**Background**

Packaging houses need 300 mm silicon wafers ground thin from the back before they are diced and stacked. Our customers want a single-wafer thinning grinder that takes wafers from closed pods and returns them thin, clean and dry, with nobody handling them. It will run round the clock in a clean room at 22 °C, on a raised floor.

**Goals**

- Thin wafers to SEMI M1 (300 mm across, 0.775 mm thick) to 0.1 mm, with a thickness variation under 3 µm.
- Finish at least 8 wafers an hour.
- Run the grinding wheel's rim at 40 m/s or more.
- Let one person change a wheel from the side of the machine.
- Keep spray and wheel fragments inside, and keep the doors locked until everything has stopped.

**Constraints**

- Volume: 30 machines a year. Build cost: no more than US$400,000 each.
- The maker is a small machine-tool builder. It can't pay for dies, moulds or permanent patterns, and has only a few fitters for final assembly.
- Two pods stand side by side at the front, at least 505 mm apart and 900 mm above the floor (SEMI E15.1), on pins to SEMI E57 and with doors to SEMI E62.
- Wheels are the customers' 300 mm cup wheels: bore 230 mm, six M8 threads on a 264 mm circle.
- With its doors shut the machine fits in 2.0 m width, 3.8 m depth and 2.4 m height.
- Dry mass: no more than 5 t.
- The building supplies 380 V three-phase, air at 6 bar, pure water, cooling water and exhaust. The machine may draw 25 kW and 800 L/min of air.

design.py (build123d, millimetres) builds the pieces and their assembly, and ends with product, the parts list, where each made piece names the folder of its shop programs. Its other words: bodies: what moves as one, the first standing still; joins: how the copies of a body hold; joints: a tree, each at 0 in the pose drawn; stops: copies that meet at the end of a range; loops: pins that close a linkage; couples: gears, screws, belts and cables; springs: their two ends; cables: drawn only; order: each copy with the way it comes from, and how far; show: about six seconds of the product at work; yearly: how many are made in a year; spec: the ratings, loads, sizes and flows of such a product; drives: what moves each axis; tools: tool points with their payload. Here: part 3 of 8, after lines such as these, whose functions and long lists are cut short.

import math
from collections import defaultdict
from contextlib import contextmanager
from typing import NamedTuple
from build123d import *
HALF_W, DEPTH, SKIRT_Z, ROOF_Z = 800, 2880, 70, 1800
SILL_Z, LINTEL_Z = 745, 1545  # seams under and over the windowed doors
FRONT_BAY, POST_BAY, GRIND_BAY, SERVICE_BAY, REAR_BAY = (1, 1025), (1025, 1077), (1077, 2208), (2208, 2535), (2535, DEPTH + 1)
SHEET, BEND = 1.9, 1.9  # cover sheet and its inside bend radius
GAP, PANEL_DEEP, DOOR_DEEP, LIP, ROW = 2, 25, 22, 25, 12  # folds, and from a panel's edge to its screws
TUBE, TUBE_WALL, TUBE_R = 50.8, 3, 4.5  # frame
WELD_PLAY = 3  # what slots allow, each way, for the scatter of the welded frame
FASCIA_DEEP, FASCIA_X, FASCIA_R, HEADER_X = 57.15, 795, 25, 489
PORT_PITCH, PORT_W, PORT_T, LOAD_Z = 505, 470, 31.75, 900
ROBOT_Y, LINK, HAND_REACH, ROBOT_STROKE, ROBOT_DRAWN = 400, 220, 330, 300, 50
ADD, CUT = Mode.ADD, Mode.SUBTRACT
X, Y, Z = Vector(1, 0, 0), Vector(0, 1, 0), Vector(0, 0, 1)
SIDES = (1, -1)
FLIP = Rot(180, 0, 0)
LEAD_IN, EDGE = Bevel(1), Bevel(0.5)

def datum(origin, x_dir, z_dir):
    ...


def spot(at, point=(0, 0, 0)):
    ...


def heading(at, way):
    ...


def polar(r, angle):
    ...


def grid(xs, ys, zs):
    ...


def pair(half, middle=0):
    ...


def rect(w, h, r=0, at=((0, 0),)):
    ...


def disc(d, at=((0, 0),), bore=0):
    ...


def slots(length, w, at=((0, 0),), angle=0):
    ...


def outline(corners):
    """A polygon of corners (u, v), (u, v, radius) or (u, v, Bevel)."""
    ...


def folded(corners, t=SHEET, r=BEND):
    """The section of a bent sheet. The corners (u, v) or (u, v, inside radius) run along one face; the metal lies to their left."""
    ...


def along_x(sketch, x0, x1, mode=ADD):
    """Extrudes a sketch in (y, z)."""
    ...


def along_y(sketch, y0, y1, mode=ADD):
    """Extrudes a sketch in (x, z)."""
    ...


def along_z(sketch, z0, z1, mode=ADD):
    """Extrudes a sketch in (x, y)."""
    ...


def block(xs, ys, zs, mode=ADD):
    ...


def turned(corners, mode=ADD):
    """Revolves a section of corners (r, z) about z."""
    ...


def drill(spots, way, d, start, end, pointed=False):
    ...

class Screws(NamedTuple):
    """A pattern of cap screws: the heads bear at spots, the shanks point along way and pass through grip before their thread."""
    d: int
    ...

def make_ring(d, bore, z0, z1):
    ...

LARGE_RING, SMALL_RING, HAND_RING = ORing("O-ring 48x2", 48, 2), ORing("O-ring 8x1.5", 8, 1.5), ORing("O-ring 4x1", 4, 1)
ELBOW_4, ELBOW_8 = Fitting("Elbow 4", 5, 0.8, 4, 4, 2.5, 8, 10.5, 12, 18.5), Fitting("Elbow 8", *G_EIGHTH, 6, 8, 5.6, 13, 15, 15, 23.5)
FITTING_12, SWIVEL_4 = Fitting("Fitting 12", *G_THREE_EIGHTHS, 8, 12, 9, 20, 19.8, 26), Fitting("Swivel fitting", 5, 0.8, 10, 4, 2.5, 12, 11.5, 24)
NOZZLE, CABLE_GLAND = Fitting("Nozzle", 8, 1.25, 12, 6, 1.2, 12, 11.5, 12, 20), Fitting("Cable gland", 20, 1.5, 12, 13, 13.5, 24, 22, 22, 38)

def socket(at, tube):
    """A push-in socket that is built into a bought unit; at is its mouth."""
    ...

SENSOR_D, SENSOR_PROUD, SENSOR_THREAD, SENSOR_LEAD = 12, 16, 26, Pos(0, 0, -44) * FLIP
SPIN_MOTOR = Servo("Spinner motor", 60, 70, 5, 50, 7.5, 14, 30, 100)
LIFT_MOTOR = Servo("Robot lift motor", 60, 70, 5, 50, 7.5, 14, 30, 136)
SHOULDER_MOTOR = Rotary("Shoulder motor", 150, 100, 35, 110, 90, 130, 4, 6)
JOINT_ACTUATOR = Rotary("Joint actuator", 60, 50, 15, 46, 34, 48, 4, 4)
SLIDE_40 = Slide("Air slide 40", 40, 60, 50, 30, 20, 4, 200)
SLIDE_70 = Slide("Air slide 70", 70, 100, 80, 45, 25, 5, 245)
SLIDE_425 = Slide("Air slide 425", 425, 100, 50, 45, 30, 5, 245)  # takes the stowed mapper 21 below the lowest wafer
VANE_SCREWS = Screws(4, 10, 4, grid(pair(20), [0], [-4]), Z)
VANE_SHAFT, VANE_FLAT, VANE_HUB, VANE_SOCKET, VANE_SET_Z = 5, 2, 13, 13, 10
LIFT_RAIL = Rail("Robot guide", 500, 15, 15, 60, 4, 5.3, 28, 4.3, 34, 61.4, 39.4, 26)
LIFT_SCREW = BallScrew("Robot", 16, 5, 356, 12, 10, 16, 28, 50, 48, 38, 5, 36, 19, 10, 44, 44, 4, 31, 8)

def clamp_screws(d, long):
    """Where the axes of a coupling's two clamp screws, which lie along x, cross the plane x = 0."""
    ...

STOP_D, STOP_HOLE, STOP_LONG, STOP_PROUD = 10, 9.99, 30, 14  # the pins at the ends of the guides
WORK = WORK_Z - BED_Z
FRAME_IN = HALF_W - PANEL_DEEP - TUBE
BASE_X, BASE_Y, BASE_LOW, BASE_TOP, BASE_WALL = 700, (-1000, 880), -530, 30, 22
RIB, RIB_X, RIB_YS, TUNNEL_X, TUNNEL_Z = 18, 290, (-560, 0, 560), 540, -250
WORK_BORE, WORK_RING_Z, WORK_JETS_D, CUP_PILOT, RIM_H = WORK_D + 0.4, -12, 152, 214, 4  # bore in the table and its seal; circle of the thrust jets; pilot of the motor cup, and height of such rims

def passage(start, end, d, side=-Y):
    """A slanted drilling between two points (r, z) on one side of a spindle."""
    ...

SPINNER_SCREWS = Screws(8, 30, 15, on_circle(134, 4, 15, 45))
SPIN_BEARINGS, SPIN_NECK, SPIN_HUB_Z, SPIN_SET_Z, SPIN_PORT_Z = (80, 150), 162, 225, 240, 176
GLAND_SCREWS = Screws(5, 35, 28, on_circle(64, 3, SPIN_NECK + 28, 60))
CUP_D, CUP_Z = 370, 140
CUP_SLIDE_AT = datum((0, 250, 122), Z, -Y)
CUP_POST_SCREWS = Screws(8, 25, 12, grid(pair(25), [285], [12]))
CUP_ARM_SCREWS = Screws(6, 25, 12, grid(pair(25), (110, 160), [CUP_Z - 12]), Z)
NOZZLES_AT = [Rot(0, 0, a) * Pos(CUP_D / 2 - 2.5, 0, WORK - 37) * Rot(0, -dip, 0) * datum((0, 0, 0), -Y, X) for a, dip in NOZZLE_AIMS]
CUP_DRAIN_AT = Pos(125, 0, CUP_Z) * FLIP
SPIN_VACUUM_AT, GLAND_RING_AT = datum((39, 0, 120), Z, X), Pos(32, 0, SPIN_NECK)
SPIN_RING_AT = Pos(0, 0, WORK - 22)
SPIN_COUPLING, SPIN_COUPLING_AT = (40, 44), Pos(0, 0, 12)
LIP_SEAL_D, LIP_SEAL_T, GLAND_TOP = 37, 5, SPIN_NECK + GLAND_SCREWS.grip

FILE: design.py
def make_spinner_housing():
    low = SPIN_BEARINGS[0]
    with BuildPart() as housing:
        turned([(25, 0, EDGE), (78, 0), (78, 15, LEAD_IN), (45, 15, 4), (45, 70), (40, 80), (40, SPIN_NECK), (23.5, SPIN_NECK, EDGE), (23.5, low), (20.5, low), (20.5, low - 12), (25, low - 12)])
        drill([spot(SPIN_COUPLING_AT, p) for p in clamp_screws(*SPIN_COUPLING)], X, 7, 0, 50)  # for the key, in line with each of the coupling's screws
        ELBOW_4.port(SPIN_VACUUM_AT, True)
        drill([GLAND_RING_AT.position], -Z, 4.8, 0, SPIN_NECK - SPIN_VACUUM_AT.position.Z)
        SMALL_RING.groove(GLAND_RING_AT)
        SPINNER_SCREWS.clear()
        SPIN_MOTOR.screws().tap()
        GLAND_SCREWS.tap()
    return housing.part


def make_outer_spacer():
    return make_ring(46.8, 41, SPIN_BEARINGS[0] + 12, SPIN_BEARINGS[1])


def make_inner_spacer():
    return make_ring(30, 25.2, SPIN_BEARINGS[0] + 12, SPIN_BEARINGS[1])


def ball_race(play):
    r = 17.5 + play
    return [(r, 0), (r, 4), (r + 2, 6), (r, 8), (r, 12)]


def make_spinner_bearing_outer():
    with BuildPart() as ring:
        turned([(23.5, 12), (23.5, 0), *ball_race(0.05)])
    return ring.part


def make_spinner_bearing_inner():
    with BuildPart() as ring:
        turned([(12.5, 12), (12.5, 0), *ball_race(0)])
    return ring.part


def make_spinner_shaft():
    top, seat = SPIN_RING_AT.position.Z, SPIN_BEARINGS[0]
    with BuildPart() as shaft:
        turned([(0, 38), (7, 38, EDGE), (7, seat - 12, 1), (12.5, seat - 12, LEAD_IN), (12.5, seat - 2), (11.3, seat - 2), (11.3, seat + 1), (12.5, seat + 1), (12.5, SPIN_NECK), (14.98, SPIN_NECK), (14.98, top, LEAD_IN), (0, top)])
        drill([(0, 0, top)], -Z, 8, 0, top - SPIN_PORT_Z + 3)
        drill([(0, 0, SPIN_PORT_Z)], X, 4, -15, 15)
        SMALL_RING.groove(SPIN_RING_AT)
        block((14, 16), pair(8), pair(7, SPIN_SET_Z), CUT)  # flat
    return shaft.part


def make_vacuum_gland():
    """Centred by its rim on the housing. It clamps the outer rings of the bearings, and leads the vacuum into the shaft between two lip seals."""
    low, top, seat = SPIN_NECK + 1, GLAND_TOP, LIP_SEAL_D / 2
    with BuildPart() as gland:
        turned([(20, SPIN_NECK), (40.03, SPIN_NECK), (40.03, SPIN_NECK - RIM_H, EDGE), (44, SPIN_NECK - RIM_H), (44, top, LEAD_IN), (seat, top, EDGE), (seat, top - LIP_SEAL_T), (16.5, top - LIP_SEAL_T),
                (16.5, low + LIP_SEAL_T), (seat, low + LIP_SEAL_T), (seat, low, EDGE), (20, low)])
        passage((GLAND_RING_AT.position.X, SPIN_NECK), (16.5, SPIN_PORT_Z - 2), 2.5, X)
        GLAND_SCREWS.clear()
    return gland.part


def make_lip_seal():
    """Its open side, at z = 0, looks toward the air, which presses the lip on the shaft."""
    r = LIP_SEAL_D / 2 + 0.1
    with BuildPart() as seal:
        turned([(15.6, -LIP_SEAL_T), (r, -LIP_SEAL_T, EDGE), (r, 0), (17.4, 0), (17.4, -3.6), (16.4, -3.6), (16, -0.5), (15.3, -0.5), (14.8, -1.3)])
    return seal.part


def make_spinner_chuck():
    with BuildPart() as chuck:
        turned([(15, SPIN_HUB_Z, EDGE), (28, SPIN_HUB_Z), (28, WORK - 26), (60, WORK - 12), (100, WORK - 10), (100, WORK, EDGE), (2.5, WORK), (2.5, WORK - 22), (15, WORK - 22)])
        for d in range(40, 200, 36):
            along_z(disc(d + 3, bore=d - 3), WORK - 1, WORK, CUT)
        for angle in (0, 90):
            along_z(slots(185, 3.2, angle=angle), WORK - 1, WORK, CUT)
        drill([(0, 0, SPIN_SET_Z)], X, 8, 0, 28)
    return chuck.part


def make_spinner_cup():
    r, floor, rim = CUP_D / 2, CUP_Z + 20, WORK - 14
    with BuildPart() as cup:
        turned([(48, CUP_Z), (r, CUP_Z), (r, rim - 14), (r - 14, rim), (r - 22, rim), (r - 12, rim - 14), (r - 12, floor + 3, 5), (CUP_DRAIN_AT.position.X, floor), (54, floor + 3, 5), (54, floor + 25), (48, floor + 25)])
        FITTING_12.port(CUP_DRAIN_AT)
        drill([CUP_DRAIN_AT.position], Z, 12, 0, 25)
        for at in NOZZLES_AT:
            NOZZLE.port(at, True)
        CUP_ARM_SCREWS.tap()
    return cup.part


def make_cup_post():
    y = CUP_SLIDE_AT.position.Y
    with BuildPart() as post:
        along_x(outline([(y, 0), (y + 50, 0), (y + 50, 12), (y + 14, 12, 10), (y + 14, 235), (y, 235)]), *pair(40))
        SLIDE_70.base_screws().moved(CUP_SLIDE_AT).tap(14)
        CUP_POST_SCREWS.clear()
    return post.part


def make_cup_arm():
    y = CUP_SLIDE_AT.position.Y - SLIDE_70.high
    with BuildPart() as arm:
        along_x(outline([(y, 55), (y, CUP_Z), (95, CUP_Z), (95, CUP_Z - 12), (y - 12, CUP_Z - 12, 10), (y - 12, 55)]), *pair(42))
        SLIDE_70.table_screws(12, 0).moved(CUP_SLIDE_AT).clear()
        CUP_ARM_SCREWS.clear()
    return arm.part


# ---------------------------------------------------------------- robot. Datum: the shoulder axis on the floor; for the links, their own joint
ROBOT_AT = Pos(0, ROBOT_Y, 0) * Rot(0, 0, 180)
SOLE_TOP = SKIRT_Z + TUBE + 12.7
ROBOT_SCREWS = Screws(10, 30, 18, grid(pair(100), (20, 165), [SOLE_TOP + 18]))
MAST_Y, COLUMN_TOP, ROBOT_WAY_X = (80, 96), 748, 53
COLUMN_Y, LIFT_Y = MAST_Y[1] + LIFT_RAIL.top, 140
LIFT_RANGE = (-ROBOT_DRAWN, ROBOT_STROKE - ROBOT_DRAWN)
COLUMN_X, COLUMN_CHANNEL, NUT_BLOCK, NUT_BLOCK_H = 74, 38, 26, 30
COLUMN_WEB = LIFT_Y + NUT_BLOCK + 1 + SENSOR_PROUD
LIFT_BLOCK_ZS = (260 + ROBOT_DRAWN, 400 + ROBOT_DRAWN)
LIFT_BLOCKS_AT = [[datum((x, COLUMN_Y, z), Z, -Y) for z in LIFT_BLOCK_ZS] for x in pair(ROBOT_WAY_X)]
LIFT_RAILS_AT = [datum((x, COLUMN_Y, sum(LIFT_BLOCK_ZS + LIFT_RANGE) / 2), Z, -Y) for x in pair(ROBOT_WAY_X)]
LIFT_STOPS_AT = [datum((-11 - ROBOT_WAY_X, COLUMN_Y, z + end + s * (LIFT_RAIL.block_long + STOP_D) / 2), Z, -Y) for z, end, s in zip(LIFT_BLOCK_ZS, LIFT_RANGE, (-1, 1))]
LIFT_MOTOR_AT, LIFT_SCREW_AT, LIFT_NUT_AT = Pos(0, LIFT_Y, 294) * Rot(0, 0, 180), Pos(0, LIFT_Y, 392), Pos(0, LIFT_Y, 434 + ROBOT_DRAWN) * FLIP
LIFT_SENSORS_AT = [datum((0, COLUMN_WEB, LIFT_NUT_AT.position.Z - NUT_BLOCK_H / 2 + 8 + end), X, -Y) for end in LIFT_RANGE]
NUT_BLOCK_SCREWS = Screws(6, 30, 16, grid(pair(15), [MAST_Y[0]], [LIFT_NUT_AT.position.Z - 15]), Y)
SHOULDER_Z, SHELF_T = 652 + ROBOT_DRAWN, 16
SHOULDER_AT = Pos(0, 0, SHOULDER_Z) * Rot(0, 0, 90)
SHELF_SCREWS = Screws(6, 25, 9, grid((-50, 0, 50), [sum(MAST_Y) / 2], [SHOULDER_Z - SHELF_T + 9]))
LINK_FLOOR, LINK_H = 8, 52
NEXT_JOINT_AT = Pos(LINK, 0, LINK_FLOOR) * Rot(0, 0, 90)
LINK_RISE = LINK_FLOOR + JOINT_ACTUATOR.high
LINK_LID_SCREWS = Screws(3, 8, SHEET, grid((75, LINK - 60), pair(37), [LINK_H + SHEET])[::3])
FLIP_AT = datum((42, 0, 44), Y, X)
HOLDER_AT = Pos(spot(FLIP_AT, (0, 0, JOINT_ACTUATOR.high)))  # datum of the hand: the flip axis on its actuator's face
HAND_T, HAND_SKIN, HAND_ROOT, HAND_MIDDLE = 3, 0.6, 15, HAND_REACH - HOLDER_AT.position.X
HAND_SCREWS = Screws(4, 8, HAND_T, grid((24, 44), pair(15), [HAND_T / 2]))
HAND_RING_AT, BARB_AT = Pos(22, 0, -HAND_T / 2), datum((0, 0, -4.5), Y, -X)
HAND_POCKETS = [(HAND_MIDDLE - 95, 0), (HAND_MIDDLE + 60, 74), (HAND_MIDDLE + 60, -74)]
LOOP_COMB_AT, LOOP_REACH, LOOP_XS = Pos(0, BASE_Y[0], TUNNEL_Z), 40, (0, -15, 15, 30, 105)  # on the base; the lanes of vacuum, wrist, elbow, flip and shoulder
LOOP_COMB_SCREWS = Screws(6, 25, 15, grid(pair(137), [-15], [0]), Y)


def robot_pose(x, y, point):
    """The headings of upper arm, forearm and hand that put the wafer's centre at x, y with the hand pointing that way."""
    u, v = polar(HAND_REACH, point)
    u, v = x - u, y - v - ROBOT_Y
    line, bend = math.degrees(math.atan2(v, u)), math.degrees(math.acos(math.hypot(u, v) / (2 * LINK)))
    return line + bend, line - bend, point


ROBOT_HOME = robot_pose(PORT_PITCH / 2, 230, -90)
UPPER_ARM_AT = Pos(0, ROBOT_Y, SHOULDER_Z + SHOULDER_MOTOR.high) * Rot(0, 0, ROBOT_HOME[0])
FOREARM_AT = UPPER_ARM_AT * Pos(LINK, 0, LINK_RISE) * Rot(0, 0, ROBOT_HOME[1] - ROBOT_HOME[0])
WRIST_AT = FOREARM_AT * Pos(LINK, 0, LINK_RISE) * Rot(0, 0, ROBOT_HOME[2] - ROBOT_HOME[1])
COLUMN_SHELVES = [(LIFT_MOTOR_AT.position.Z, 12, LIFT_MOTOR.spigot), (LIFT_SCREW_AT.position.Z - LIFT_SCREW.seat, 16, LIFT_SCREW.pilot)]  # underside, thickness, bore


def column_casting():
    with BuildPart() as column:
        along_z(outline([(-COLUMN_X, COLUMN_Y), (COLUMN_X, COLUMN_Y), (COLUMN_X, COLUMN_Y + 22, 5), (54, COLUMN_Y + 22, 8), (54, COLUMN_WEB + 12, 14),
                         (-54, COLUMN_WEB + 12, 14), (-54, COLUMN_Y + 22, 8), (-COLUMN_X, COLUMN_Y + 22, 5)]), SOLE_TOP, COLUMN_TOP)
        along_z(rect(240, 205, 15, [(0, 100)]), SOLE_TOP, SOLE_TOP + ROBOT_SCREWS.grip)
        along_z(rect(2 * COLUMN_CHANNEL, 2 * (COLUMN_WEB - COLUMN_Y), 5, [(0, COLUMN_Y)]), SOLE_TOP, COLUMN_TOP, CUT)
        for z, t, _ in COLUMN_SHELVES:
            block(pair(COLUMN_CHANNEL), (COLUMN_Y, COLUMN_WEB), (z, z + t))
            block(pair(33), (LIFT_Y - 33, COLUMN_Y), (z, z + t))
    return column.part


def make_robot_column():
    with BuildPart() as column:
        add(column_casting())
        for (z, t, bore), screws in zip(COLUMN_SHELVES, (LIFT_MOTOR.screws().moved(LIFT_MOTOR_AT), LIFT_SCREW.support_screws().moved(LIFT_SCREW_AT))):
            drill([(0, LIFT_Y, z)], Z, bore, 0, t)
            screws.tap(t)
        drill([at.position for at in LIFT_SENSORS_AT], Y, SENSOR_D, 0, 12)
        ROBOT_SCREWS.clear()
        drill([at.position for at in LIFT_STOPS_AT], Y, STOP_HOLE, 0, STOP_LONG - STOP_PROUD + 3)
        for at in LIFT_RAILS_AT:
            LIFT_RAIL.screws().moved(at).tap()
    return column.part


def make_robot_mast():
    with BuildPart() as mast:
        block(pair(COLUMN_X), MAST_Y, (LIFT_BLOCK_ZS[0] - 30, SHOULDER_Z - SHELF_T))
        for at in sum(LIFT_BLOCKS_AT, []):
            LIFT_RAIL.block_screws(11).moved(at).clear(5)
        NUT_BLOCK_SCREWS.clear()
        SHELF_SCREWS.tap()
    return mast.part


def make_robot_nut_block():
    top = LIFT_NUT_AT.position.Z
    with BuildPart() as lug:
        block(pair(NUT_BLOCK), (MAST_Y[1], LIFT_Y + NUT_BLOCK), (top - NUT_BLOCK_H, top))
        drill([LIFT_NUT_AT.position], -Z, LIFT_SCREW.nut_d, 0, NUT_BLOCK_H)
        LIFT_SCREW.nut_screws().moved(LIFT_NUT_AT).tap()
        NUT_BLOCK_SCREWS.tap()
    return lug.part


def make_robot_shelf():
    with BuildPart() as shelf:
        along_z(outline([(-76, -76, 60), (76, -76, 60), (76, MAST_Y[1]), (-76, MAST_Y[1])]), SHOULDER_Z - SHELF_T, SHOULDER_Z)
        drill([(0, 0, SHOULDER_Z)], -Z, SHOULDER_MOTOR.bore, 0, SHELF_T)
        SHOULDER_MOTOR.base_screws(SHELF_T).moved(SHOULDER_AT).clear()
        SHELF_SCREWS.clear(7)
    return shelf.part


def make_loop_comb():
    """Spans the middle tunnel of the base, and holds the fixed ends of the loops that follow the lift."""
    half = [(150, 0), (150, -LOOP_COMB_SCREWS.grip, 3), (120, -LOOP_COMB_SCREWS.grip, 6), (120, -LOOP_REACH - 12, 10)]
    with BuildPart() as comb:
        along_z(outline([(-c[0], *c[1:]) for c in half] + half[::-1]), *pair(6.35))
        drill(grid(LOOP_XS[:-1], [-LOOP_REACH], [0]), Z, 4.5, *pair(7))
        drill([(LOOP_XS[-1], -LOOP_REACH, 0)], Z, 8.5, *pair(7))
        LOOP_COMB_SCREWS.clear()
    return comb.part


def link_screws(motor):
    return motor.face_screws(LINK_FLOOR).moved(Pos(0, 0, -motor.high))


def link_outline(motor, less=0):
    with BuildSketch() as sketch:
        with Locations((LINK / 2, 0)):
            SlotCenterToCenter(LINK, 82 - 2 * less)
        if motor is SHOULDER_MOTOR:
            Circle(60 - less)
            fillet(sketch.vertices().filter_by_position(Axis.X, 10, 60), 12 + less)
    return sketch.sketch


def robot_link(motor):
    with BuildPart() as link:
        along_z(link_outline(motor), 0, LINK_H)
        along_z(link_outline(motor, 8), LINK_FLOOR, LINK_H, CUT)
        along_z(disc(JOINT_ACTUATOR.bore), 0, LINK_FLOOR, CUT)
        along_z(slots(70 + JOINT_ACTUATOR.bore, JOINT_ACTUATOR.bore, [(LINK - 35, 0)]), 2, LINK_FLOOR, CUT)  # leads the lines under the next joint
        link_screws(motor).clear()
        JOINT_ACTUATOR.base_screws(3.5).moved(NEXT_JOINT_AT).clear(5)
        LINK_LID_SCREWS.tap()
    return link.part


def link_lid(motor):
    with BuildPart() as lid:
        along_z(link_outline(motor), LINK_H, LINK_H + SHEET)
        along_z(disc(JOINT_ACTUATOR.d + 1, [(LINK, 0)]), LINK_H, LINK_H + SHEET, CUT)
        LINK_LID_SCREWS.clear()
    return lid.part


def make_upper_arm():
    return robot_link(SHOULDER_MOTOR)


def make_upper_arm_lid():
    return link_lid(SHOULDER_MOTOR)


def make_forearm():
    return robot_link(JOINT_ACTUATOR)


def make_forearm_lid():
    return link_lid(JOINT_ACTUATOR)


def make_wrist_bracket():
    x, _, z = FLIP_AT.position
    with BuildPart() as bracket:
        along_y(outline([(-24, 0), (x, 0), (x, z + 28), (x - 8, z + 28), (x - 8, LINK_FLOOR, 10), (-24, LINK_FLOOR)]), *pair(28))
        along_z(disc(JOINT_ACTUATOR.bore), 0, LINK_FLOOR, CUT)
        along_x(disc(JOINT_ACTUATOR.bore, [(0, z)]), x - 8, x, CUT)
        link_screws(JOINT_ACTUATOR).clear()
        JOINT_ACTUATOR.base_screws(8).moved(FLIP_AT).clear()
    return bracket.part


def make_hand_holder():
    with BuildPart() as holder:
        along_x(disc(JOINT_ACTUATOR.face), 0, 8)
        block((8, 52), pair(21), (-8, -HAND_T / 2))
        drill([BARB_AT.position], X, 3, 0, 5)
        drill([BARB_AT.position], X, 2.5, 0, HAND_RING_AT.position.X)  # vacuum
        drill([HAND_RING_AT.position], -Z, 2, 0, 3)
        HAND_RING.groove(HAND_RING_AT)
        JOINT_ACTUATOR.face_screws(8).moved(HOLDER_AT.inverse() * FLIP_AT).clear()
        HAND_SCREWS.tap()
    return holder.part


def hand_outline():
    """A fork, thin and narrow enough for the shelves of a pod."""
    half = [(HAND_ROOT, 24, 3), (70, 24, 40), (HAND_MIDDLE - 90, 95, 40), (HAND_MIDDLE + 100, 95, 12), (HAND_MIDDLE + 100, 52, 12), (HAND_MIDDLE - 52, 52, 50)]
    return outline([(c[0], -c[1], *c[2:]) for c in half] + half[::-1])


def hand_channels():
    fork, *tips = HAND_POCKETS
    runs = [((HAND_RING_AT.position.X, 0), fork)] + [run for x, y in tips for run in ((fork, (fork[0] + 30, y)), ((fork[0] + 30, y), (x, y)))]
    with BuildSketch() as channels:
        for a, b in runs:
            SlotCenterPoint((Vector(a) + Vector(b)) / 2, b, 4)
    return channels.sketch


def make_robot_hand():
    """The vacuum runs in channels of its underside to three suction pockets."""
    low, top = HAND_SKIN - HAND_T / 2, HAND_T / 2
    with BuildPart() as hand:
        along_z(hand_outline(), low, top)
        along_z(slots(40, 5, HAND_POCKETS), top - 0.4, top, CUT)  # narrow, so that a thinned wafer spans them
        along_z(hand_channels(), low, low + 0.8, CUT)
        along_z(disc(2.5, HAND_POCKETS), low, top, CUT)
        HAND_SCREWS.clear()
    return hand.part


def make_hand_cover():
    """Bonded under the hand, it closes the channels."""
    with BuildPart() as cover:
        along_z(hand_outline(), -HAND_T / 2, HAND_SKIN - HAND_T / 2)
        drill([HAND_RING_AT.position], Z, 2.5, 0, HAND_SKIN)
        HAND_SCREWS.clear()
    return cover.part


# ================================================================ load port. Datum: the middle of the plate's front face, at the loading height
PORTS_AT = [Pos(x, -FASCIA_DEEP, LOAD_Z) for x in pair(PORT_PITCH / 2)]
PORT_Z = (-820, 490)
PORT_SCREWS = Screws(8, 35, 22, grid(pair(214), [PORT_T - 22], (-581, -107)), Y)
PORT_LAMPS = [(30 * (k - 3.5), 0, 421) for k in range(8)]
DOOR_Y, DOOR_Z, DOOR_W, DOOR_H, DOOR_T = 28, 166.5, 365, 307, 15.88  # port door, SEMI E62
DOOR_BACK = DOOR_Y + DOOR_T
KEYS_AT = [datum((x, DOOR_BACK, DOOR_Z), Z, -Y) for x in pair(129)]
DOOR_PINS_AT = [datum((-s * 70, DOOR_Y, DOOR_Z + s * 105), X, -Y) for s in SIDES]  # registration pins, the upper one on the left
POD_Y = DOOR_Y - 166 - SLIDE_70.stroke  # the wafers' axis, undocked
POD_PINS = [(-115, POD_Y + 80, 0), (115, POD_Y + 80, 0), (0, POD_Y - 120, 0)]  # kinematic coupling, SEMI E57
STAGE_X, STAGE_FRONT, STAGE_BOW, STAGE_R, STAGE_Z, DECK_T, DOCK_T = 185, -425, 40, 5, (-100, -15), 19.05, 12.7
POD_SENSORS = [(-100, POD_Y + 102, 0), (100, POD_Y + 102, 0), (26, POD_Y - 120, 0)]  # beside the pins
CLAMP_AT = Pos(0, POD_Y + 70, -DOCK_T)
# Drives of dock, door and mapper, and their fixings
DOCK_SLIDE_AT = datum((0, -235, STAGE_Z[0] + DECK_T), Y, Z)
DOCK_RISER_FOOT, DOCK_RISER_W = spot(DOCK_SLIDE_AT * SLIDE_70.table_at(0), (0, 0, SLIDE_70.high)), 120
DOCK_RISER_SCREWS = SLIDE_70.table_screws(15, 0).moved(DOCK_SLIDE_AT)
DOCK_SCREWS = Screws(5, 20, 12.5, grid(pair(DOCK_RISER_W / 2 - 10), [DOCK_RISER_FOOT.Y], [-DOCK_T - 12.5]), Z)  # from below, so that the plate's top stays smooth
DECK_SCREWS = Screws(8, 45, 22, grid((-150, 0, 150), [22], [STAGE_Z[0] + DECK_T / 2]), -Y)
STAGE_SCREWS = Screws(6, 25, DECK_T - 7, [(x, y, STAGE_Z[0] + 7) for x, y in ((-160, -40), (160, -40), (0, -430))], Z)
COVER_X, COVER_FRONT, BADGE = 180, -218, (44, -362)
COVER_SCREWS = Screws(4, 30, 26, grid(pair(COVER_X - 12), [26], (-740, -180)), -Y)
DOOR_ARM_T, DOOR_ARM_Z = 19.05, -270
DOOR_LIFT_AT = datum((80, 0, DOOR_ARM_Z - SLIDE_425.stroke / 2), -Z, -Y)
DOOR_PULL_AT = datum((DOOR_ARM_T / 2 + SLIDE_40.high, -120, DOOR_ARM_Z), Y, -X)
DOOR_SCREWS = Screws(6, 35, 26, grid([0], [DOOR_BACK + 26], (40, 140)), -Y)
MAPPER_AT, FORK_T = datum((131, DOOR_BACK + 18, 336), Z, -X), 12.7
MAPPER_SCREWS = Screws(4, 16, 8, grid([115], [DOOR_BACK + 8], (280, 300)), -Y)
MAPPER_EYES_AT = [datum((105, 0, z), X, s * Z) for z, s in ((26, 1), (236, -1))]
RECESS_LOW, DOCK_BEVEL = -14, 4
POST_D, POST_THREAD = 12.7, 20  # welded posts behind the covers
SILL_SENSOR = ((-12, 12), (4, 18), (RECESS_LOW - 8, RECESS_LOW + 0.5))
# Air and wiring
DOOR_BARBS_AT = [datum((at.position.X, DOOR_BACK, at.position.Z - 5.4), X, Y) for at in DOOR_PINS_AT]
SENSOR_SINK, SENSOR_DROPS = 4, [(-8, -185), (8, -191), (0, -215)]  # the seating sensors' leads run in grooves of the dock plate to these points
DECK_WINDOW, DECK_HOLE = (80, 130, 10, [(-95, -160)]), (-60, -26)
PLATE_WAYS = {"lamps": (-137, -170), "supply": (-145, -750), "air": (-115, -750)}
PORT_VALVES_AT, PORT_VALVES = datum((-95, 0, -410), X, -Y), (60, 60, 150)
PORT_VALVES_SCREWS = Screws(5, 16, 6, grid([0], pair(38), [6]))
BOARD_AT, BOARD_W, BOARD_H, BOARD_T, BOARD_RIM, BOARD_PAD = datum((-90, 0, -270), X, -Y), 110, 130, 1.6, 2, 10
BOARD_SCREWS = Screws(3, 8, BOARD_T, grid(pair(BOARD_W / 2 - 5), pair(BOARD_H / 2 - 5), [BOARD_T]))
PLUG_X, PLUG_Y = BOARD_W / 2 - 8, BOARD_H / 2 - 8
PLUGS = {  # the middle of each plug on the board
    "seating 1": (-36, PLUG_Y), "seating 2": (-21, PLUG_Y), "seating 3": (-6, PLUG_Y), "dock": (12, PLUG_Y), "sill": (30, PLUG_Y), "lift": (PLUG_X, 35), "door": (PLUG_X, -35),
    "receiver": (35, -PLUG_Y), "sender": (22, -PLUG_Y), "valves": (-18, -PLUG_Y), "supply": (-PLUG_X, -35), "lamps": (-PLUG_X, 35),
}


def make_port_plate():
    with BuildPart() as plate:
        block(pair(PORT_W / 2), (0, PORT_T), PORT_Z)
        along_y(rect(408, 368, 45, [(0, RECESS_LOW + 184)]), 0, DOOR_Y, CUT)  # takes the pod's front
        along_y(rect(DOOR_W + 4, DOOR_H + 4, 27, [(0, DOOR_Z)]), 0, PORT_T, CUT)
        along_y(rect(DOOR_ARM_T + 16, SLIDE_425.stroke + 90, 10, [(0, DOOR_LIFT_AT.position.Z)]), 0, PORT_T, CUT)
        along_y(rect(34, 16, 5, [(0, RECESS_LOW)]), 0, SILL_SENSOR[1][1], CUT)
        drill(PORT_LAMPS, Y, 17, 0, PORT_T)
        for screws in (PORT_SCREWS, DECK_SCREWS, COVER_SCREWS):
            screws.clear(10)
        extrude(BOARD_AT * board_pocket(), -4, mode=CUT)
        drill([(x, 0, z) for x, z in PLATE_WAYS.values()], Y, 12, 0, PORT_T)
        for screws in (SLIDE_425.base_screws().moved(DOOR_LIFT_AT), BOARD_SCREWS.moved(BOARD_AT), PORT_VALVES_SCREWS.moved(PORT_VALVES_AT)):
            screws.tap()
    return plate.part


def board_pocket():
    """Room for the leads under the board, which lies on its rim and on four corner pads."""
    with BuildSketch() as pocket:
        Rectangle(BOARD_W - 2 * BOARD_RIM, BOARD_H - 2 * BOARD_PAD)
        Rectangle(BOARD_W - 2 * BOARD_PAD, BOARD_H - 2 * BOARD_RIM)
        fillet(pocket.vertices(), 3.5)
    return pocket.sketch


def make_port_board():
    with BuildPart() as board:
        along_z(rect(BOARD_W, BOARD_H), 0, BOARD_T)
        drill(BOARD_SCREWS.spots, -Z, 3.2, 0, BOARD_T)
    return board.part


def make_port_valve_block():
    wide, high, deep = PORT_VALVES
    with BuildPart() as valves:
        along_z(rect(wide, high + 30, 3), 0, PORT_VALVES_SCREWS.grip)
        along_z(rect(wide, high), 0, deep)
        along_x(rect(high - 10, 13, at=[(0, 22 + 16 * k) for k in range(8)]), -wide / 2 - 12, 0)  # coils
        PORT_VALVES_SCREWS.clear()
        for mouth, tube in SOCKETS["port 1"]:
            socket((PORTS_AT[0] * PORT_VALVES_AT).inverse() * mouth, tube)
    return valves.part


def make_port_lamps():
    with BuildPart() as lamps:
        along_y(disc(16.8, [(x, z) for x, _, z in PORT_LAMPS]), -1.5, PORT_T)
        chamfer(lamps.edges().group_by(Axis.Y)[0], 1)
        along_y(rect(240, 28, 3, [(0, PORT_LAMPS[0][2])]), PORT_T, PORT_T + 10)
    return lamps.part


def make_sill_sensor():
    with BuildPart() as sensor:
        block(*SILL_SENSOR)
    return sensor.part


def bowed(half, back, front, bow, r, less=0):
    """A plan with straight sides and a front that bows out in one arc."""
    radius = (half ** 2 + bow ** 2) / (2 * bow)
    with BuildSketch() as sketch:
        with Locations((0, front - bow + radius)):
            Circle(radius - less)
        with Locations((0, back)):
            Rectangle(2 * (half - less), 2 * radius, align=(Align.CENTER, Align.MAX), mode=Mode.INTERSECT)
        fillet(sketch.vertices().group_by(Axis.Y)[0], r - less)
    return sketch.sketch


def stage_plan(less=0):
    return bowed(STAGE_X, 0, STAGE_FRONT, STAGE_BOW, STAGE_R, less)


def make_stage_deck():
    with BuildPart() as deck:
        along_z(stage_plan(SHEET + 0.5), STAGE_Z[0], STAGE_Z[0] + DECK_T)
        along_z(rect(*DECK_WINDOW), *STAGE_Z, CUT)  # hoses and wires
        drill([(*DECK_HOLE, STAGE_Z[0])], Z, 10, 0, DECK_T)
        drill([(x, y, STAGE_Z[0]) for x, y, _ in DOCK_SCREWS.spots], Z, 10, 0, DECK_T)  # for the dock plate's screws and their key
        DECK_SCREWS.tap()
        STAGE_SCREWS.clear(7)
        SLIDE_70.base_screws().moved(DOCK_SLIDE_AT).tap()
    return deck.part


def make_stage_rim():
    with BuildPart() as rim:
        along_z(stage_plan(), STAGE_Z[1] - SHEET - 82.55, STAGE_Z[1] - SHEET)
        along_z(stage_plan(SHEET), *STAGE_Z, CUT)
    return rim.part


def make_stage_top():
    with BuildPart() as top:
        along_z(stage_plan(), STAGE_Z[1] - SHEET, STAGE_Z[1])
        along_z(rect(DOCK_RISER_W + 6, 254, 4, [(0, -176)]), *STAGE_Z, CUT)
    return top.part


def tapped_post(long):
    """Welded at z = 0, tapped M6 at the other end."""
    with BuildPart() as post:
        along_z(disc(POST_D), 0, long)
        drill([(0, 0, long)], -Z, 6, 0, POST_THREAD)
    return post.part


def make_stage_post():
    return tapped_post(STAGE_Z[1] - SHEET - STAGE_Z[0] - DECK_T)


def make_dock_riser():
    with BuildPart() as riser:
        along_z(rect(DOCK_RISER_W, 58, 4, [(0, DOCK_RISER_FOOT.Y)]), DOCK_RISER_FOOT.Z, -DOCK_T)
        DOCK_RISER_SCREWS.clear(12)
        DOCK_SCREWS.clear(12)
    return riser.part

def make_dock_plate():
    with BuildPart() as plate:
        along_z(bowed(130, -46, -369, 20, 15), -DOCK_T, 0)
        chamfer(plate.edges().group_by(Axis.Z)[-1], DOCK_BEVEL)
        drill(POD_PINS, -Z, 8, 0, DOCK_T)
        drill(POD_SENSORS, -Z, 6, 0, DOCK_T)
        for (x, y, _), drop in zip(POD_SENSORS, SENSOR_DROPS):
            with BuildSketch(Plane.XY.offset(-DOCK_T)):
                SlotCenterPoint((Vector(x, y) + Vector(drop)) / 2, drop, 12)
            extrude(amount=SENSOR_SINK, mode=CUT)
        drill([CLAMP_AT.position], Z, 28, 0, DOCK_T)
        VANE_SCREWS.moved(CLAMP_AT).tap()
        DOCK_SCREWS.tap()
    return plate.part


def make_pod_pin():
    with BuildPart() as pin:
        turned([(0, -12), (3.5, -12), (4.01, -11), (4.01, 0), (6, 0), (6, 13, 4.4), (0, 13)])
    return pin.part


def make_seating_sensor():
    with BuildPart() as sensor:
        turned([(0, 1 - DOCK_T), (5, 1 - DOCK_T), (5, SENSOR_SINK - DOCK_T), (3, SENSOR_SINK - DOCK_T), (3, 0), (1.5, 0), (1.5, 3, 1), (0, 3)])
    return sensor.part


def vane_socket():
    along_z(disc(VANE_SHAFT), 1, VANE_SOCKET, CUT)
    drill([(0, 0, VANE_SET_Z)], Y, 3, 0, VANE_HUB)


class Tee(NamedTuple):
    """A T-head on a neck, over the hub of a vane actuator."""
    hub: float
    neck_d: float
    head: float
    long: float
    wide: float


POD_CLAMP, LATCH_KEY, TEE_T = Tee(15, 8, 20, 26, 10), Tee(DOOR_T, 5, DOOR_T + 6, 13, 4), 4


def tee(t):
    with BuildPart() as key:
        along_z(disc(VANE_HUB), 1, t.hub)
        vane_socket()
        along_z(disc(t.neck_d), t.hub, t.head)
        along_z(slots(t.long, t.wide), t.head, t.head + TEE_T)
    return key.part


def make_pod_clamp():
    return tee(POD_CLAMP)


def make_latch_key():
    return tee(LATCH_KEY)


def make_port_door():
    with BuildPart() as door:
        along_y(rect(DOOR_W, DOOR_H, 25, [(0, DOOR_Z)]), DOOR_Y, DOOR_BACK)
        drill([at.position for at in KEYS_AT], -Y, VANE_HUB + 0.5, 0, DOOR_T)
        drill([at.position for at in DOOR_PINS_AT], Y, 6, 0, DOOR_T)
        along_y(disc(30, [(at.position.X, at.position.Z) for at in DOOR_PINS_AT], 14), DOOR_Y, DOOR_Y + 2, CUT)  # seats of the suction rings
        drill([at.position for at in DOOR_BARBS_AT], -Y, 3, 0, 6)
        drill([at.position for at in DOOR_BARBS_AT], -Y, 1.5, 0, DOOR_T)
        for screws in (DOOR_SCREWS, MAPPER_SCREWS, *[VANE_SCREWS.moved(at) for at in KEYS_AT]):
            screws.tap()
    return door.part


def make_door_pin():
    with BuildPart() as pin:
        turned([(0, -12), (3.01, -12), (3.01, 0), (4.5, 0), (4.5, 11, 3), (0, 11)])
    return pin.part


def make_door_arm():
    back, low, high = DOOR_BACK + DOOR_SCREWS.grip, *pair(26, DOOR_ARM_Z)
    with BuildPart() as arm:
        along_x(outline([(-170, low), (back, low, 20), (back, 160), (DOOR_BACK, 160), (DOOR_BACK, high, 8), (-170, high)]), *pair(DOOR_ARM_T / 2))
        DOOR_SCREWS.clear()
        SLIDE_40.table_screws(DOOR_ARM_T, 0).moved(DOOR_PULL_AT).clear()
    return arm.part


def make_door_carrier():
    x, y = DOOR_PULL_AT.position.X, -SLIDE_425.high
    with BuildPart() as carrier:
        along_z(outline([(x, y), (x, -192), (x + 13, -192), (x + 13, y - 12, 5), (108, y - 12), (108, y)]), *pair(27, DOOR_ARM_Z))
        SLIDE_425.table_screws(12, 0).moved(DOOR_LIFT_AT).clear()
        SLIDE_40.base_screws().moved(DOOR_PULL_AT).tap()
    return carrier.part


def make_mapper_bracket():
    x, y, z = MAPPER_AT.position
    with BuildPart() as bracket:
        block((x - 6, x), (DOOR_BACK, y + 14), (270, z + 28))
        block((108, x), (DOOR_BACK, DOOR_BACK + 8), (270, 310))
        drill([MAPPER_AT.position], -X, 19, 0, 6)
        VANE_SCREWS.moved(MAPPER_AT).tap()
        MAPPER_SCREWS.clear()
    return bracket.part


def make_mapper_fork():
    """Along its actuator's shaft; the light beam runs between the tips of its fingers."""
    near, far, u = *(at.position.Z for at in MAPPER_EYES_AT), FORK_T / 2
    with BuildPart() as fork:
        along_y(outline([(-u, 1), (u, 1), (u, near - 10, 5), (112, near - 10), (112, near), (u, near, 5), (u, far, 5), (112, far), (112, far + 10), (-u, far + 10)]), *pair(u))
        vane_socket()
        for at in MAPPER_EYES_AT:
            drill([at.position], heading(at, -Z), 4, 0, 10)
    return fork.part


def make_mapper_eye():
    with BuildPart() as eye:
        turned([(0, -10), (2, -10), (2, 0), (3.5, 0), (3.5, 3), (0, 3)])
    return eye.part


def make_port_cover():
    with BuildPart() as cover:
        along_z(folded([(LIP - COVER_X, 0), (-COVER_X, 0), (-COVER_X, COVER_FRONT, 12), (COVER_X, COVER_FRONT, 12), (COVER_X, 0), (COVER_X - LIP, 0)]), PORT_Z[0], STAGE_Z[0])
        COVER_SCREWS.tap()
    return cover.part


def make_port_badge():
    with BuildPart() as badge:
        along_y(rect(174, 48, 2, [BADGE]), COVER_FRONT - 2, COVER_FRONT)
    return badge.part


# ================================================================ covers. Datum of each: the middle of its outer face, x along it, y up, z outward
# Where a screw goes into sheet or the wall of a tube, here and elsewhere, the wall itself is tapped, 2.7 to 3 turns, in the place of a clinch or rivet nut
FRAME_X, FRAME_REAR, FRAME_TOP = FRAME_IN + TUBE / 2, DEPTH - PANEL_DEEP, ROOF_Z - SHEET
LOWER, MIDDLE, UPPER, FULL = (SKIRT_Z, SILL_Z - GAP / 2), (SILL_Z + GAP / 2, LINTEL_Z - GAP / 2), (LINTEL_Z + GAP / 2, ROOF_Z), (SKIRT_Z, ROOF_Z)
WINDOW_Z, WINDOW_R, WINDOW_MARGINS = (985, 1427), 30, (70, 135)  # margins at the hinge and at the latch
PULL, SLIM_PULL, FAN_CUT = (100, 32), (66, 20), (177, 177)  # cut-outs
PULL_Z, PULL_IN, LOCK_Z, LOCK_IN, SLIM_PULL_Z, SLIM_PULL_X = 1137, 70, 1495, 140, 618, 250
VENT_Z, VENT_PITCH, DIAL_Z, HEADER_PULL_Z, HEADER_PULL_X = 1657, 303, 1618, 1672, 72
PIVOT, PIVOT_HALF, PIVOT_HOLE = 8, 9.9, 5.1  # the doors' axis, from their edge and face; half the height of its block; its hole
DOOR_PLAY, PIVOT_PIN = 3, 12  # room under the lower block, and length of the pins: the blocks may lie 3 further apart, or 4 closer
DOOR_SWING, STAY_D, STAY_LONG, STAY_ROOT, STAY_IN, STAY_BLOCK_T = 95, 5, 150, 90, 6, 8  # the stay turns so far along and behind the door's axis
STAY_W, STAY_T, STAY_BOSS, STAY_PINS, STAY_SLOT = 11, 9.5, 11, (10.4, 13.7), 5.6  # bar, and how far its boss and its two pins reach down
PEG_NECK, PEG_DROP = 8, 1.2  # lift-off panels drop behind the heads of their pegs
ROOF_PULL_X, ROOF_PULL_YS = 390, (213, 820, 1294, 1746, 2352)
TOWER, ROOF_HATCH, EYE_Y = (-742, 50), (-690, 150), 2715


class Cover(NamedTuple):
    """Between two seams along a side (or across the rear), and two heights. hinge: -1 or 1, the end that a door turns on."""
    span: tuple
    zs: tuple
    hinge: int = 0
    deep: float = PANEL_DEEP

    @property
    def w(self):
        return self.span[1] - self.span[0] - GAP

    @property
    def h(self):
        return self.zs[1] - self.zs[0]

    def up(self, z):
        return z - sum(self.zs) / 2

    def on_side(self, s):
        return datum((s * HALF_W, sum(self.span) / 2, sum(self.zs) / 2), s * Y, s * X)

    def on_rear(self):
        return datum((sum(self.span) / 2, DEPTH, sum(self.zs) / 2), -X, Y)

    def from_latch(self, far):
        return self.hinge * (far - self.w / 2)

    def screws(self):
        xs = [0] if self.w < 100 else pair(self.w / 2 - (125 if self.w < 600 else 140))
        return Screws(4, 8, TUBE_WALL, grid(xs, pair(self.h / 2 - ROW), [-self.deep - TUBE_WALL]), Z)

    def pegs(self):
        return [Pos(x, self.h / 2 - ROW, -self.deep) for x in pair(self.w / 2 - 130)]

    def keeper(self):
        """The screw, put in from inside, that keeps a lift-off panel on its pegs"""
        return Screws(4, 8, TUBE_WALL, [(100 if self is HEADER else 0, self.h / 2 - ROW, -self.deep - TUBE_WALL)], Z)

    def pivots(self):
        return [Pos(self.hinge * (self.w / 2 - PIVOT), y, -PIVOT) * Rot(0, 0, 90 + 90 * self.hinge) for y in pair(self.h / 2 - ROW)]

    def from_pivot(self, far):
        """A point on the line of the stay, on the door's bottom fold."""
        return Vector(self.hinge * (self.w / 2 - PIVOT - far), SHEET - self.h / 2, -PIVOT - STAY_IN)

    def window(self, more=0):
        wide = self.w - sum(WINDOW_MARGINS)
        return wide + 2 * more, WINDOW_Z[1] - WINDOW_Z[0] + 2 * more, WINDOW_R + more, [(self.from_latch(WINDOW_MARGINS[1] + wide / 2), self.up(sum(WINDOW_Z) / 2))]


def door_pair(bay, zs):
    return Cover((bay[0], sum(bay) / 2), zs, -1), Cover((sum(bay) / 2, bay[1]), zs, 1)


def windowed_doors(s):
    """On the left the two doors of a pair change places, so that their hinges stay at the posts."""
    return [c._replace(span=other.span) for doors in (FRONT_DOORS, GRIND_DOORS) for c, other in zip(doors, doors[::s])]


INTERLOCK_SCREWS, INTERLOCK_STEM = Screws(4, 12, TUBE_WALL, grid(pair(30), [0], [-TUBE_WALL]), Z), 8
INTERLOCK_LEAD = Pos(16, 0, -TUBE - 2) * FLIP
VENT_PANEL, DIAL_PANEL, POST_STRIP, END_PANEL = Cover(FRONT_BAY, UPPER), Cover(GRIND_BAY, UPPER), Cover(POST_BAY, FULL), Cover(REAR_BAY, FULL)
FRONT_SKIRT, GRIND_SKIRT = Cover(FRONT_BAY, LOWER), Cover(GRIND_BAY, LOWER)
FRONT_DOORS, GRIND_DOORS = door_pair(FRONT_BAY, MIDDLE), door_pair(GRIND_BAY, MIDDLE)
SERVICE_DOORS = [Cover(SERVICE_BAY, FULL, s) for s in SIDES]  # the left side repeats the right
REAR_DOORS = [Cover(tuple(sorted((0, s * (HALF_W - PANEL_DEEP - 1)))), FULL, -s) for s in SIDES]
FAN_ZS, FAN_LEAD, STUD_Z, STUD_IN, STUD_LONG, ISOLATOR = (640, 1620), Pos(50, 50, -62) * FLIP, 790, 90, 16, (-110, 660)  # on the rear doors
HEADER = Cover(pair(HEADER_X), (LOAD_Z + PORT_Z[1] + GAP, ROOF_Z), deep=FASCIA_DEEP)
HEADER_AT = datum((0, -FASCIA_DEEP, sum(HEADER.zs) / 2), X, -Y)


class Doorway(NamedTuple):
    """An opening of the frame, the span of its gasket's lip, and where its interlock sits: behind a pair of doors, at their meeting edges."""
    name: str
    span: tuple
    zs: tuple
    lip: tuple
    switch: float
    paired: bool = True

    def on(self, s):
        """On the frame's outer face, under the interlock; s is 0 for the rear. On the left it is turned over."""
        z = sum(self.zs) / 2
        return datum((s * (HALF_W - PANEL_DEEP), self.switch, z), Y, s * X) if s else datum((0, FRAME_REAR, z), -X, Y)

    def interlock(self, s):
        top = MIDDLE[1] if self.zs == BETWEEN_RAILS else ROOF_Z
        return Pos(0, 0, top - ROW - sum(self.zs) / 2) * self.on(s)


GASKET_IN, GASKET_T, GASKET_PRESSED = 29, 2, 0.9  # from the seam at a hinge, so that the door's fold swings past the lip; the lip, and how far the door bends it
BETWEEN_RAILS, FULL_OPENING = (SILL_Z + TUBE / 2, LINTEL_Z - TUBE / 2), (SKIRT_Z + TUBE, FRAME_TOP - TUBE)
SIDE_DOORWAYS = [
    Doorway("Front", (TUBE, (sum(POST_BAY) - TUBE) / 2), BETWEEN_RAILS, (TUBE, FRONT_BAY[1] - GASKET_IN), sum(FRONT_BAY) / 2),
    Doorway("Grinder", ((sum(POST_BAY) + TUBE) / 2, GRIND_BAY[1] - TUBE / 2), BETWEEN_RAILS, (GRIND_BAY[0] + GASKET_IN, GRIND_BAY[1] - GASKET_IN), sum(GRIND_BAY) / 2),
    Doorway("Service", (SERVICE_BAY[0] + TUBE / 2, SERVICE_BAY[1] - TUBE / 2), FULL_OPENING, (SERVICE_BAY[0] + TUBE / 2, SERVICE_BAY[1] - GASKET_IN), SERVICE_BAY[0] + 100, False),
]
REAR_DOORWAY = Doorway("Rear", pair(FRAME_IN), FULL_OPENING, pair(FRAME_IN), 0)
DOORWAYS = [(way, s) for s in SIDES for way in SIDE_DOORWAYS] + [(REAR_DOORWAY, 0)]


def tray(c, deep, lip=0):
    """A sheet with four edges folded back; top and bottom are folded again, to lie on the frame."""
    u, v, r = c.w / 2, c.h / 2, SHEET + BEND
    upright = [(v, -deep), (v, 0), (-v, 0), (-v, -deep)]
    along_x(folded([(v - lip, -deep), *upright, (lip - v, -deep)] if lip else upright), r - u, u - r)
    along_y(folded([(u, -deep), (u, 0), (-u, 0), (-u, -deep)]), r - v, v - r)


def cut_out(sketch):
    along_z(sketch, -SHEET, 0, CUT)


def fixed_panel(c, *openings):
    with BuildPart() as panel:
        tray(c, c.deep, LIP)
        c.screws().tap()
        for opening in openings:
            cut_out(opening)
    return panel.part


def hung_panel(c, pulls):
    with BuildPart() as panel:
        tray(c, c.deep, LIP)
        along_z(slots(PEG_NECK + 2 * (PEG_DROP + WELD_PLAY), PEG_NECK + 2 * PEG_DROP, [tuple(spot(at, (0, -PEG_DROP, 0)))[:2] for at in c.pegs()]), -c.deep, SHEET - c.deep, CUT)
        c.keeper().tap()
        cut_out(pulls)
    return panel.part


def stay_travel():
    """How far from the door's axis the stay's tip lies, open and shut."""
    along, aside, _ = Vector(STAY_ROOT, -STAY_IN).rotate(Axis.Z, -DOOR_SWING)
    return along + math.sqrt(STAY_LONG ** 2 - (aside + STAY_IN) ** 2), STAY_ROOT + STAY_LONG


def door(c, *openings):
    near, far = stay_travel()[0] - STAY_D / 2, stay_travel()[1] + STAY_D
    (x, y, z), u, v = c.from_pivot((near + far) / 2), c.w / 2, c.h / 2
    with BuildPart() as leaf:
        tray(c, DOOR_DEEP)
        for s in SIDES:  # at the hinge the corners are closed and welded, so that the side fold carries the top and bottom ones
            block((c.hinge * (u - 6), c.hinge * u), (s * (v - SHEET), s * v), (-DOOR_DEEP, -SHEET - BEND - 0.5))
            block((c.hinge * (u - SHEET), c.hinge * u), (s * (v - 6), s * (v - SHEET - 0.5)), (-DOOR_DEEP, -SHEET - BEND - 0.5))
        drill([c.pivots()[0].position], Y, PIVOT_HOLE, -ROW, c.h)
        along_y(slots(far - near, STAY_SLOT, [(x, z)]), y - SHEET, y, CUT)
        for opening in (rect(*PULL[::-1], at=[(c.from_latch(PULL_IN), c.up(PULL_Z))]), *openings):
            cut_out(opening)
    return leaf.part


def lock_hole(c):
    return disc(22.3, [(c.from_latch(LOCK_IN), c.up(LOCK_Z))])


def make_vent_panel():
    return fixed_panel(VENT_PANEL, slots(100, 12, [(i * VENT_PITCH, VENT_PANEL.up(VENT_Z) + 25 * k) for i in (-1, 0, 1) for k in range(-2, 3)]))


def make_dial_panel():
    return fixed_panel(DIAL_PANEL, disc(50.4, [(0, DIAL_PANEL.up(DIAL_Z))]))


def make_upper_panel():
    return fixed_panel(DIAL_PANEL)  # on the left


def make_post_strip():
    return fixed_panel(POST_STRIP)


def make_end_panel():
    return fixed_panel(END_PANEL)


SLIM_PULLS = [(x, FRONT_SKIRT.up(SLIM_PULL_Z)) for x in pair(SLIM_PULL_X)]
HEADER_PULLS = [(x, HEADER.up(HEADER_PULL_Z)) for x in pair(HEADER_PULL_X)]


def make_front_lower_panel():
    return hung_panel(FRONT_SKIRT, rect(*SLIM_PULL[::-1], at=SLIM_PULLS))


def make_grinder_lower_panel():
    return hung_panel(GRIND_SKIRT, rect(*SLIM_PULL[::-1], at=SLIM_PULLS))


def make_fascia_header():
    return hung_panel(HEADER, rect(*PULL[::-1], at=HEADER_PULLS))


def make_front_door():
    return door(FRONT_DOORS[0], rect(*FRONT_DOORS[0].window()))


def make_front_lock_door():
    return door(FRONT_DOORS[1], rect(*FRONT_DOORS[1].window()), lock_hole(FRONT_DOORS[1]))


def make_grinder_door():
    return door(GRIND_DOORS[0], rect(*GRIND_DOORS[0].window()))


def make_grinder_lock_door():
    return door(GRIND_DOORS[1], rect(*GRIND_DOORS[1].window()), lock_hole(GRIND_DOORS[1]))


def make_service_door_right():
    return door(SERVICE_DOORS[0])


def make_service_door_left():
    return door(SERVICE_DOORS[1])


def make_rear_door_right():
    return door(REAR_DOORS[0], rect(*FAN_CUT, at=[(0, REAR_DOORS[0].up(FAN_ZS[0]))]))


def make_rear_door_left():
    c = REAR_DOORS[1]
    return door(c, rect(*FAN_CUT, at=[(0, c.up(FAN_ZS[1]))]), disc(22.3, [(sum(c.span) / 2 - ISOLATOR[0], c.up(ISOLATOR[1]))]))


def pane(c):
    with BuildPart() as window:
        along_z(rect(*c.window(15)[:3]), -4, 0)
    return window.part


def make_front_window():
    return pane(FRONT_DOORS[0])


def make_grinder_window():
    return pane(GRIND_DOORS[0])


def pivot_outline(long):
    """Reaches into the door from the frame; the door's edge swings under its neck."""
    return outline([(-4, -4, 3.9), (22, -4, 3), (22, PIVOT - PANEL_DEEP), (long, PIVOT - PANEL_DEEP), (long, 4, 6), (-4, 4, 3.9)])


def make_pivot_block():
    """The upper one: the door hangs on it."""
    with BuildPart() as pivot:
        along_y(pivot_outline(40), *pair(PIVOT_HALF))
        along_y(disc(4.98), *pair(PIVOT_HALF), CUT)
    return pivot.part


def make_stay_block():
    """The lower pivot, in which the door's pin turns, with the eye for the stay."""
    with BuildPart() as pivot:
        along_y(pivot_outline(STAY_ROOT + 8), *pair(STAY_BLOCK_T / 2))
        along_y(disc(PIVOT_HOLE), *pair(PIVOT_HALF), CUT)
        along_y(disc(STAY_D + 0.5, [(STAY_ROOT, -STAY_IN)]), *pair(PIVOT_HALF), CUT)
    return pivot.part


def make_door_stay():
    """A bar with two pins: one drops into the stay block, the other runs in the slot of the door, just under its boss. Origin: the first pin, on the block."""
    with BuildPart() as stay:
        along_z(slots(STAY_LONG + STAY_W, STAY_W, [(STAY_LONG / 2, 0)]), 0, STAY_T)
        along_z(disc(STAY_D + 0.2), -STAY_PINS[0], 0)
        along_z(disc(STAY_W - 1, [(STAY_LONG, 0)]), -STAY_BOSS, 0)
        along_z(disc(STAY_D, [(STAY_LONG, 0)]), -STAY_PINS[1], 0)
    return stay.part


def make_door_gasket(way):
    high = way.zs[1] - way.zs[0]

    def opening(span, less=0):
        return rect(span[1] - span[0] - 2 * less, high - 2 * less, at=[(sum(span) / 2 - way.switch, 0)])

    with BuildPart() as gasket:
        along_z(opening(way.span), -14, -TUBE_R)
        along_z(opening(way.lip), -TUBE_R, PANEL_DEEP - SHEET + GASKET_PRESSED)
        along_z(opening(way.lip, GASKET_T), *pair(PANEL_DEEP), CUT)
        if way.paired:
            block(pair(5), pair(high), (PANEL_DEEP - DOOR_DEEP, PANEL_DEEP), CUT)  # the folds of the meeting edges
    return gasket.part


def make_hanger_peg():
    neck = PEG_NECK / 2
    with BuildPart() as peg:
        turned([(0, 0), (neck, 0), (neck, SHEET + 0.2), (neck + 1, SHEET + 0.2), (neck + 1, 6), (neck - 1, 10), (0, 10)])
    return peg.part


def make_door_interlock(paired=False):
    with BuildPart() as switch:
        along_z(rect(120 if paired else 76, 15, 2), 0, PANEL_DEEP - SHEET)
        extrude(INTERLOCK_LEAD * disc(INTERLOCK_STEM), INTERLOCK_LEAD.position.Z)  # takes the cable through the tube
        if paired:
            block(pair(6), pair(8), (PANEL_DEEP - DOOR_DEEP - 0.4, PANEL_DEEP), CUT)
        INTERLOCK_SCREWS.tap()
    return switch.part


def make_earth_stud():
    with BuildPart() as stud:
        turned([(0, 0), (7, 0), (7, 5), (3, 5), (3, STUD_LONG, EDGE), (0, STUD_LONG)])
        with BuildSketch(Plane.XY.offset(5)):
            RegularPolygon(5, 6, major_radius=False)
        extrude(amount=5)
    return stud.part


def make_isolator_handle():
    with BuildPart() as handle:
        along_z(rect(66, 66, 6), 0, 8)
        along_z(disc(50), 8, 14)
        along_z(slots(62, 14), 14, 32)
        along_z(disc(22, bore=11), -30, 0)  # takes the breaker's shaft when the door is shut
    return handle.part


def snap_in(cut, rim, proud, deep, t=SHEET):
    """A moulding that clips into a cut-out, with a barb on each long wall."""
    u, v = cut[0] / 2 - 0.1, cut[1] / 2 - 0.1
    along_z(rect(cut[0] + 2 * rim, cut[1] + 2 * rim, 3), 0, proud)
    block(pair(u), pair(v), (-deep, 0))
    along_x(outline([(-v - 0.6, -t), (-v, -t - 5), (v, -t - 5), (v + 0.6, -t)]), *pair(u / 3))


def make_recessed_pull(cut=PULL):
    with BuildPart() as pull:
        snap_in(cut, 5, 2, 18)
        along_z(rect(cut[0] - 3, cut[1] - 3, 2), -16.5, 0, CUT)
        along_z(rect(cut[0] - 14, cut[1] - 9, 4), 0, 2, CUT)
    return pull.part


def make_filter_fan():
    with BuildPart() as fan:
        snap_in(FAN_CUT, 13.5, 6, 24)
        along_z(rect(173, 173), -22, 0, CUT)
        along_z(rect(120, 120, 6), -62, -24)
        along_z(disc(114, bore=46), -58, -22, CUT)
        along_z(rect(160, 9, at=[(0, 16 * k) for k in range(-5, 6)]), 0, 6, CUT)
    return fan.part
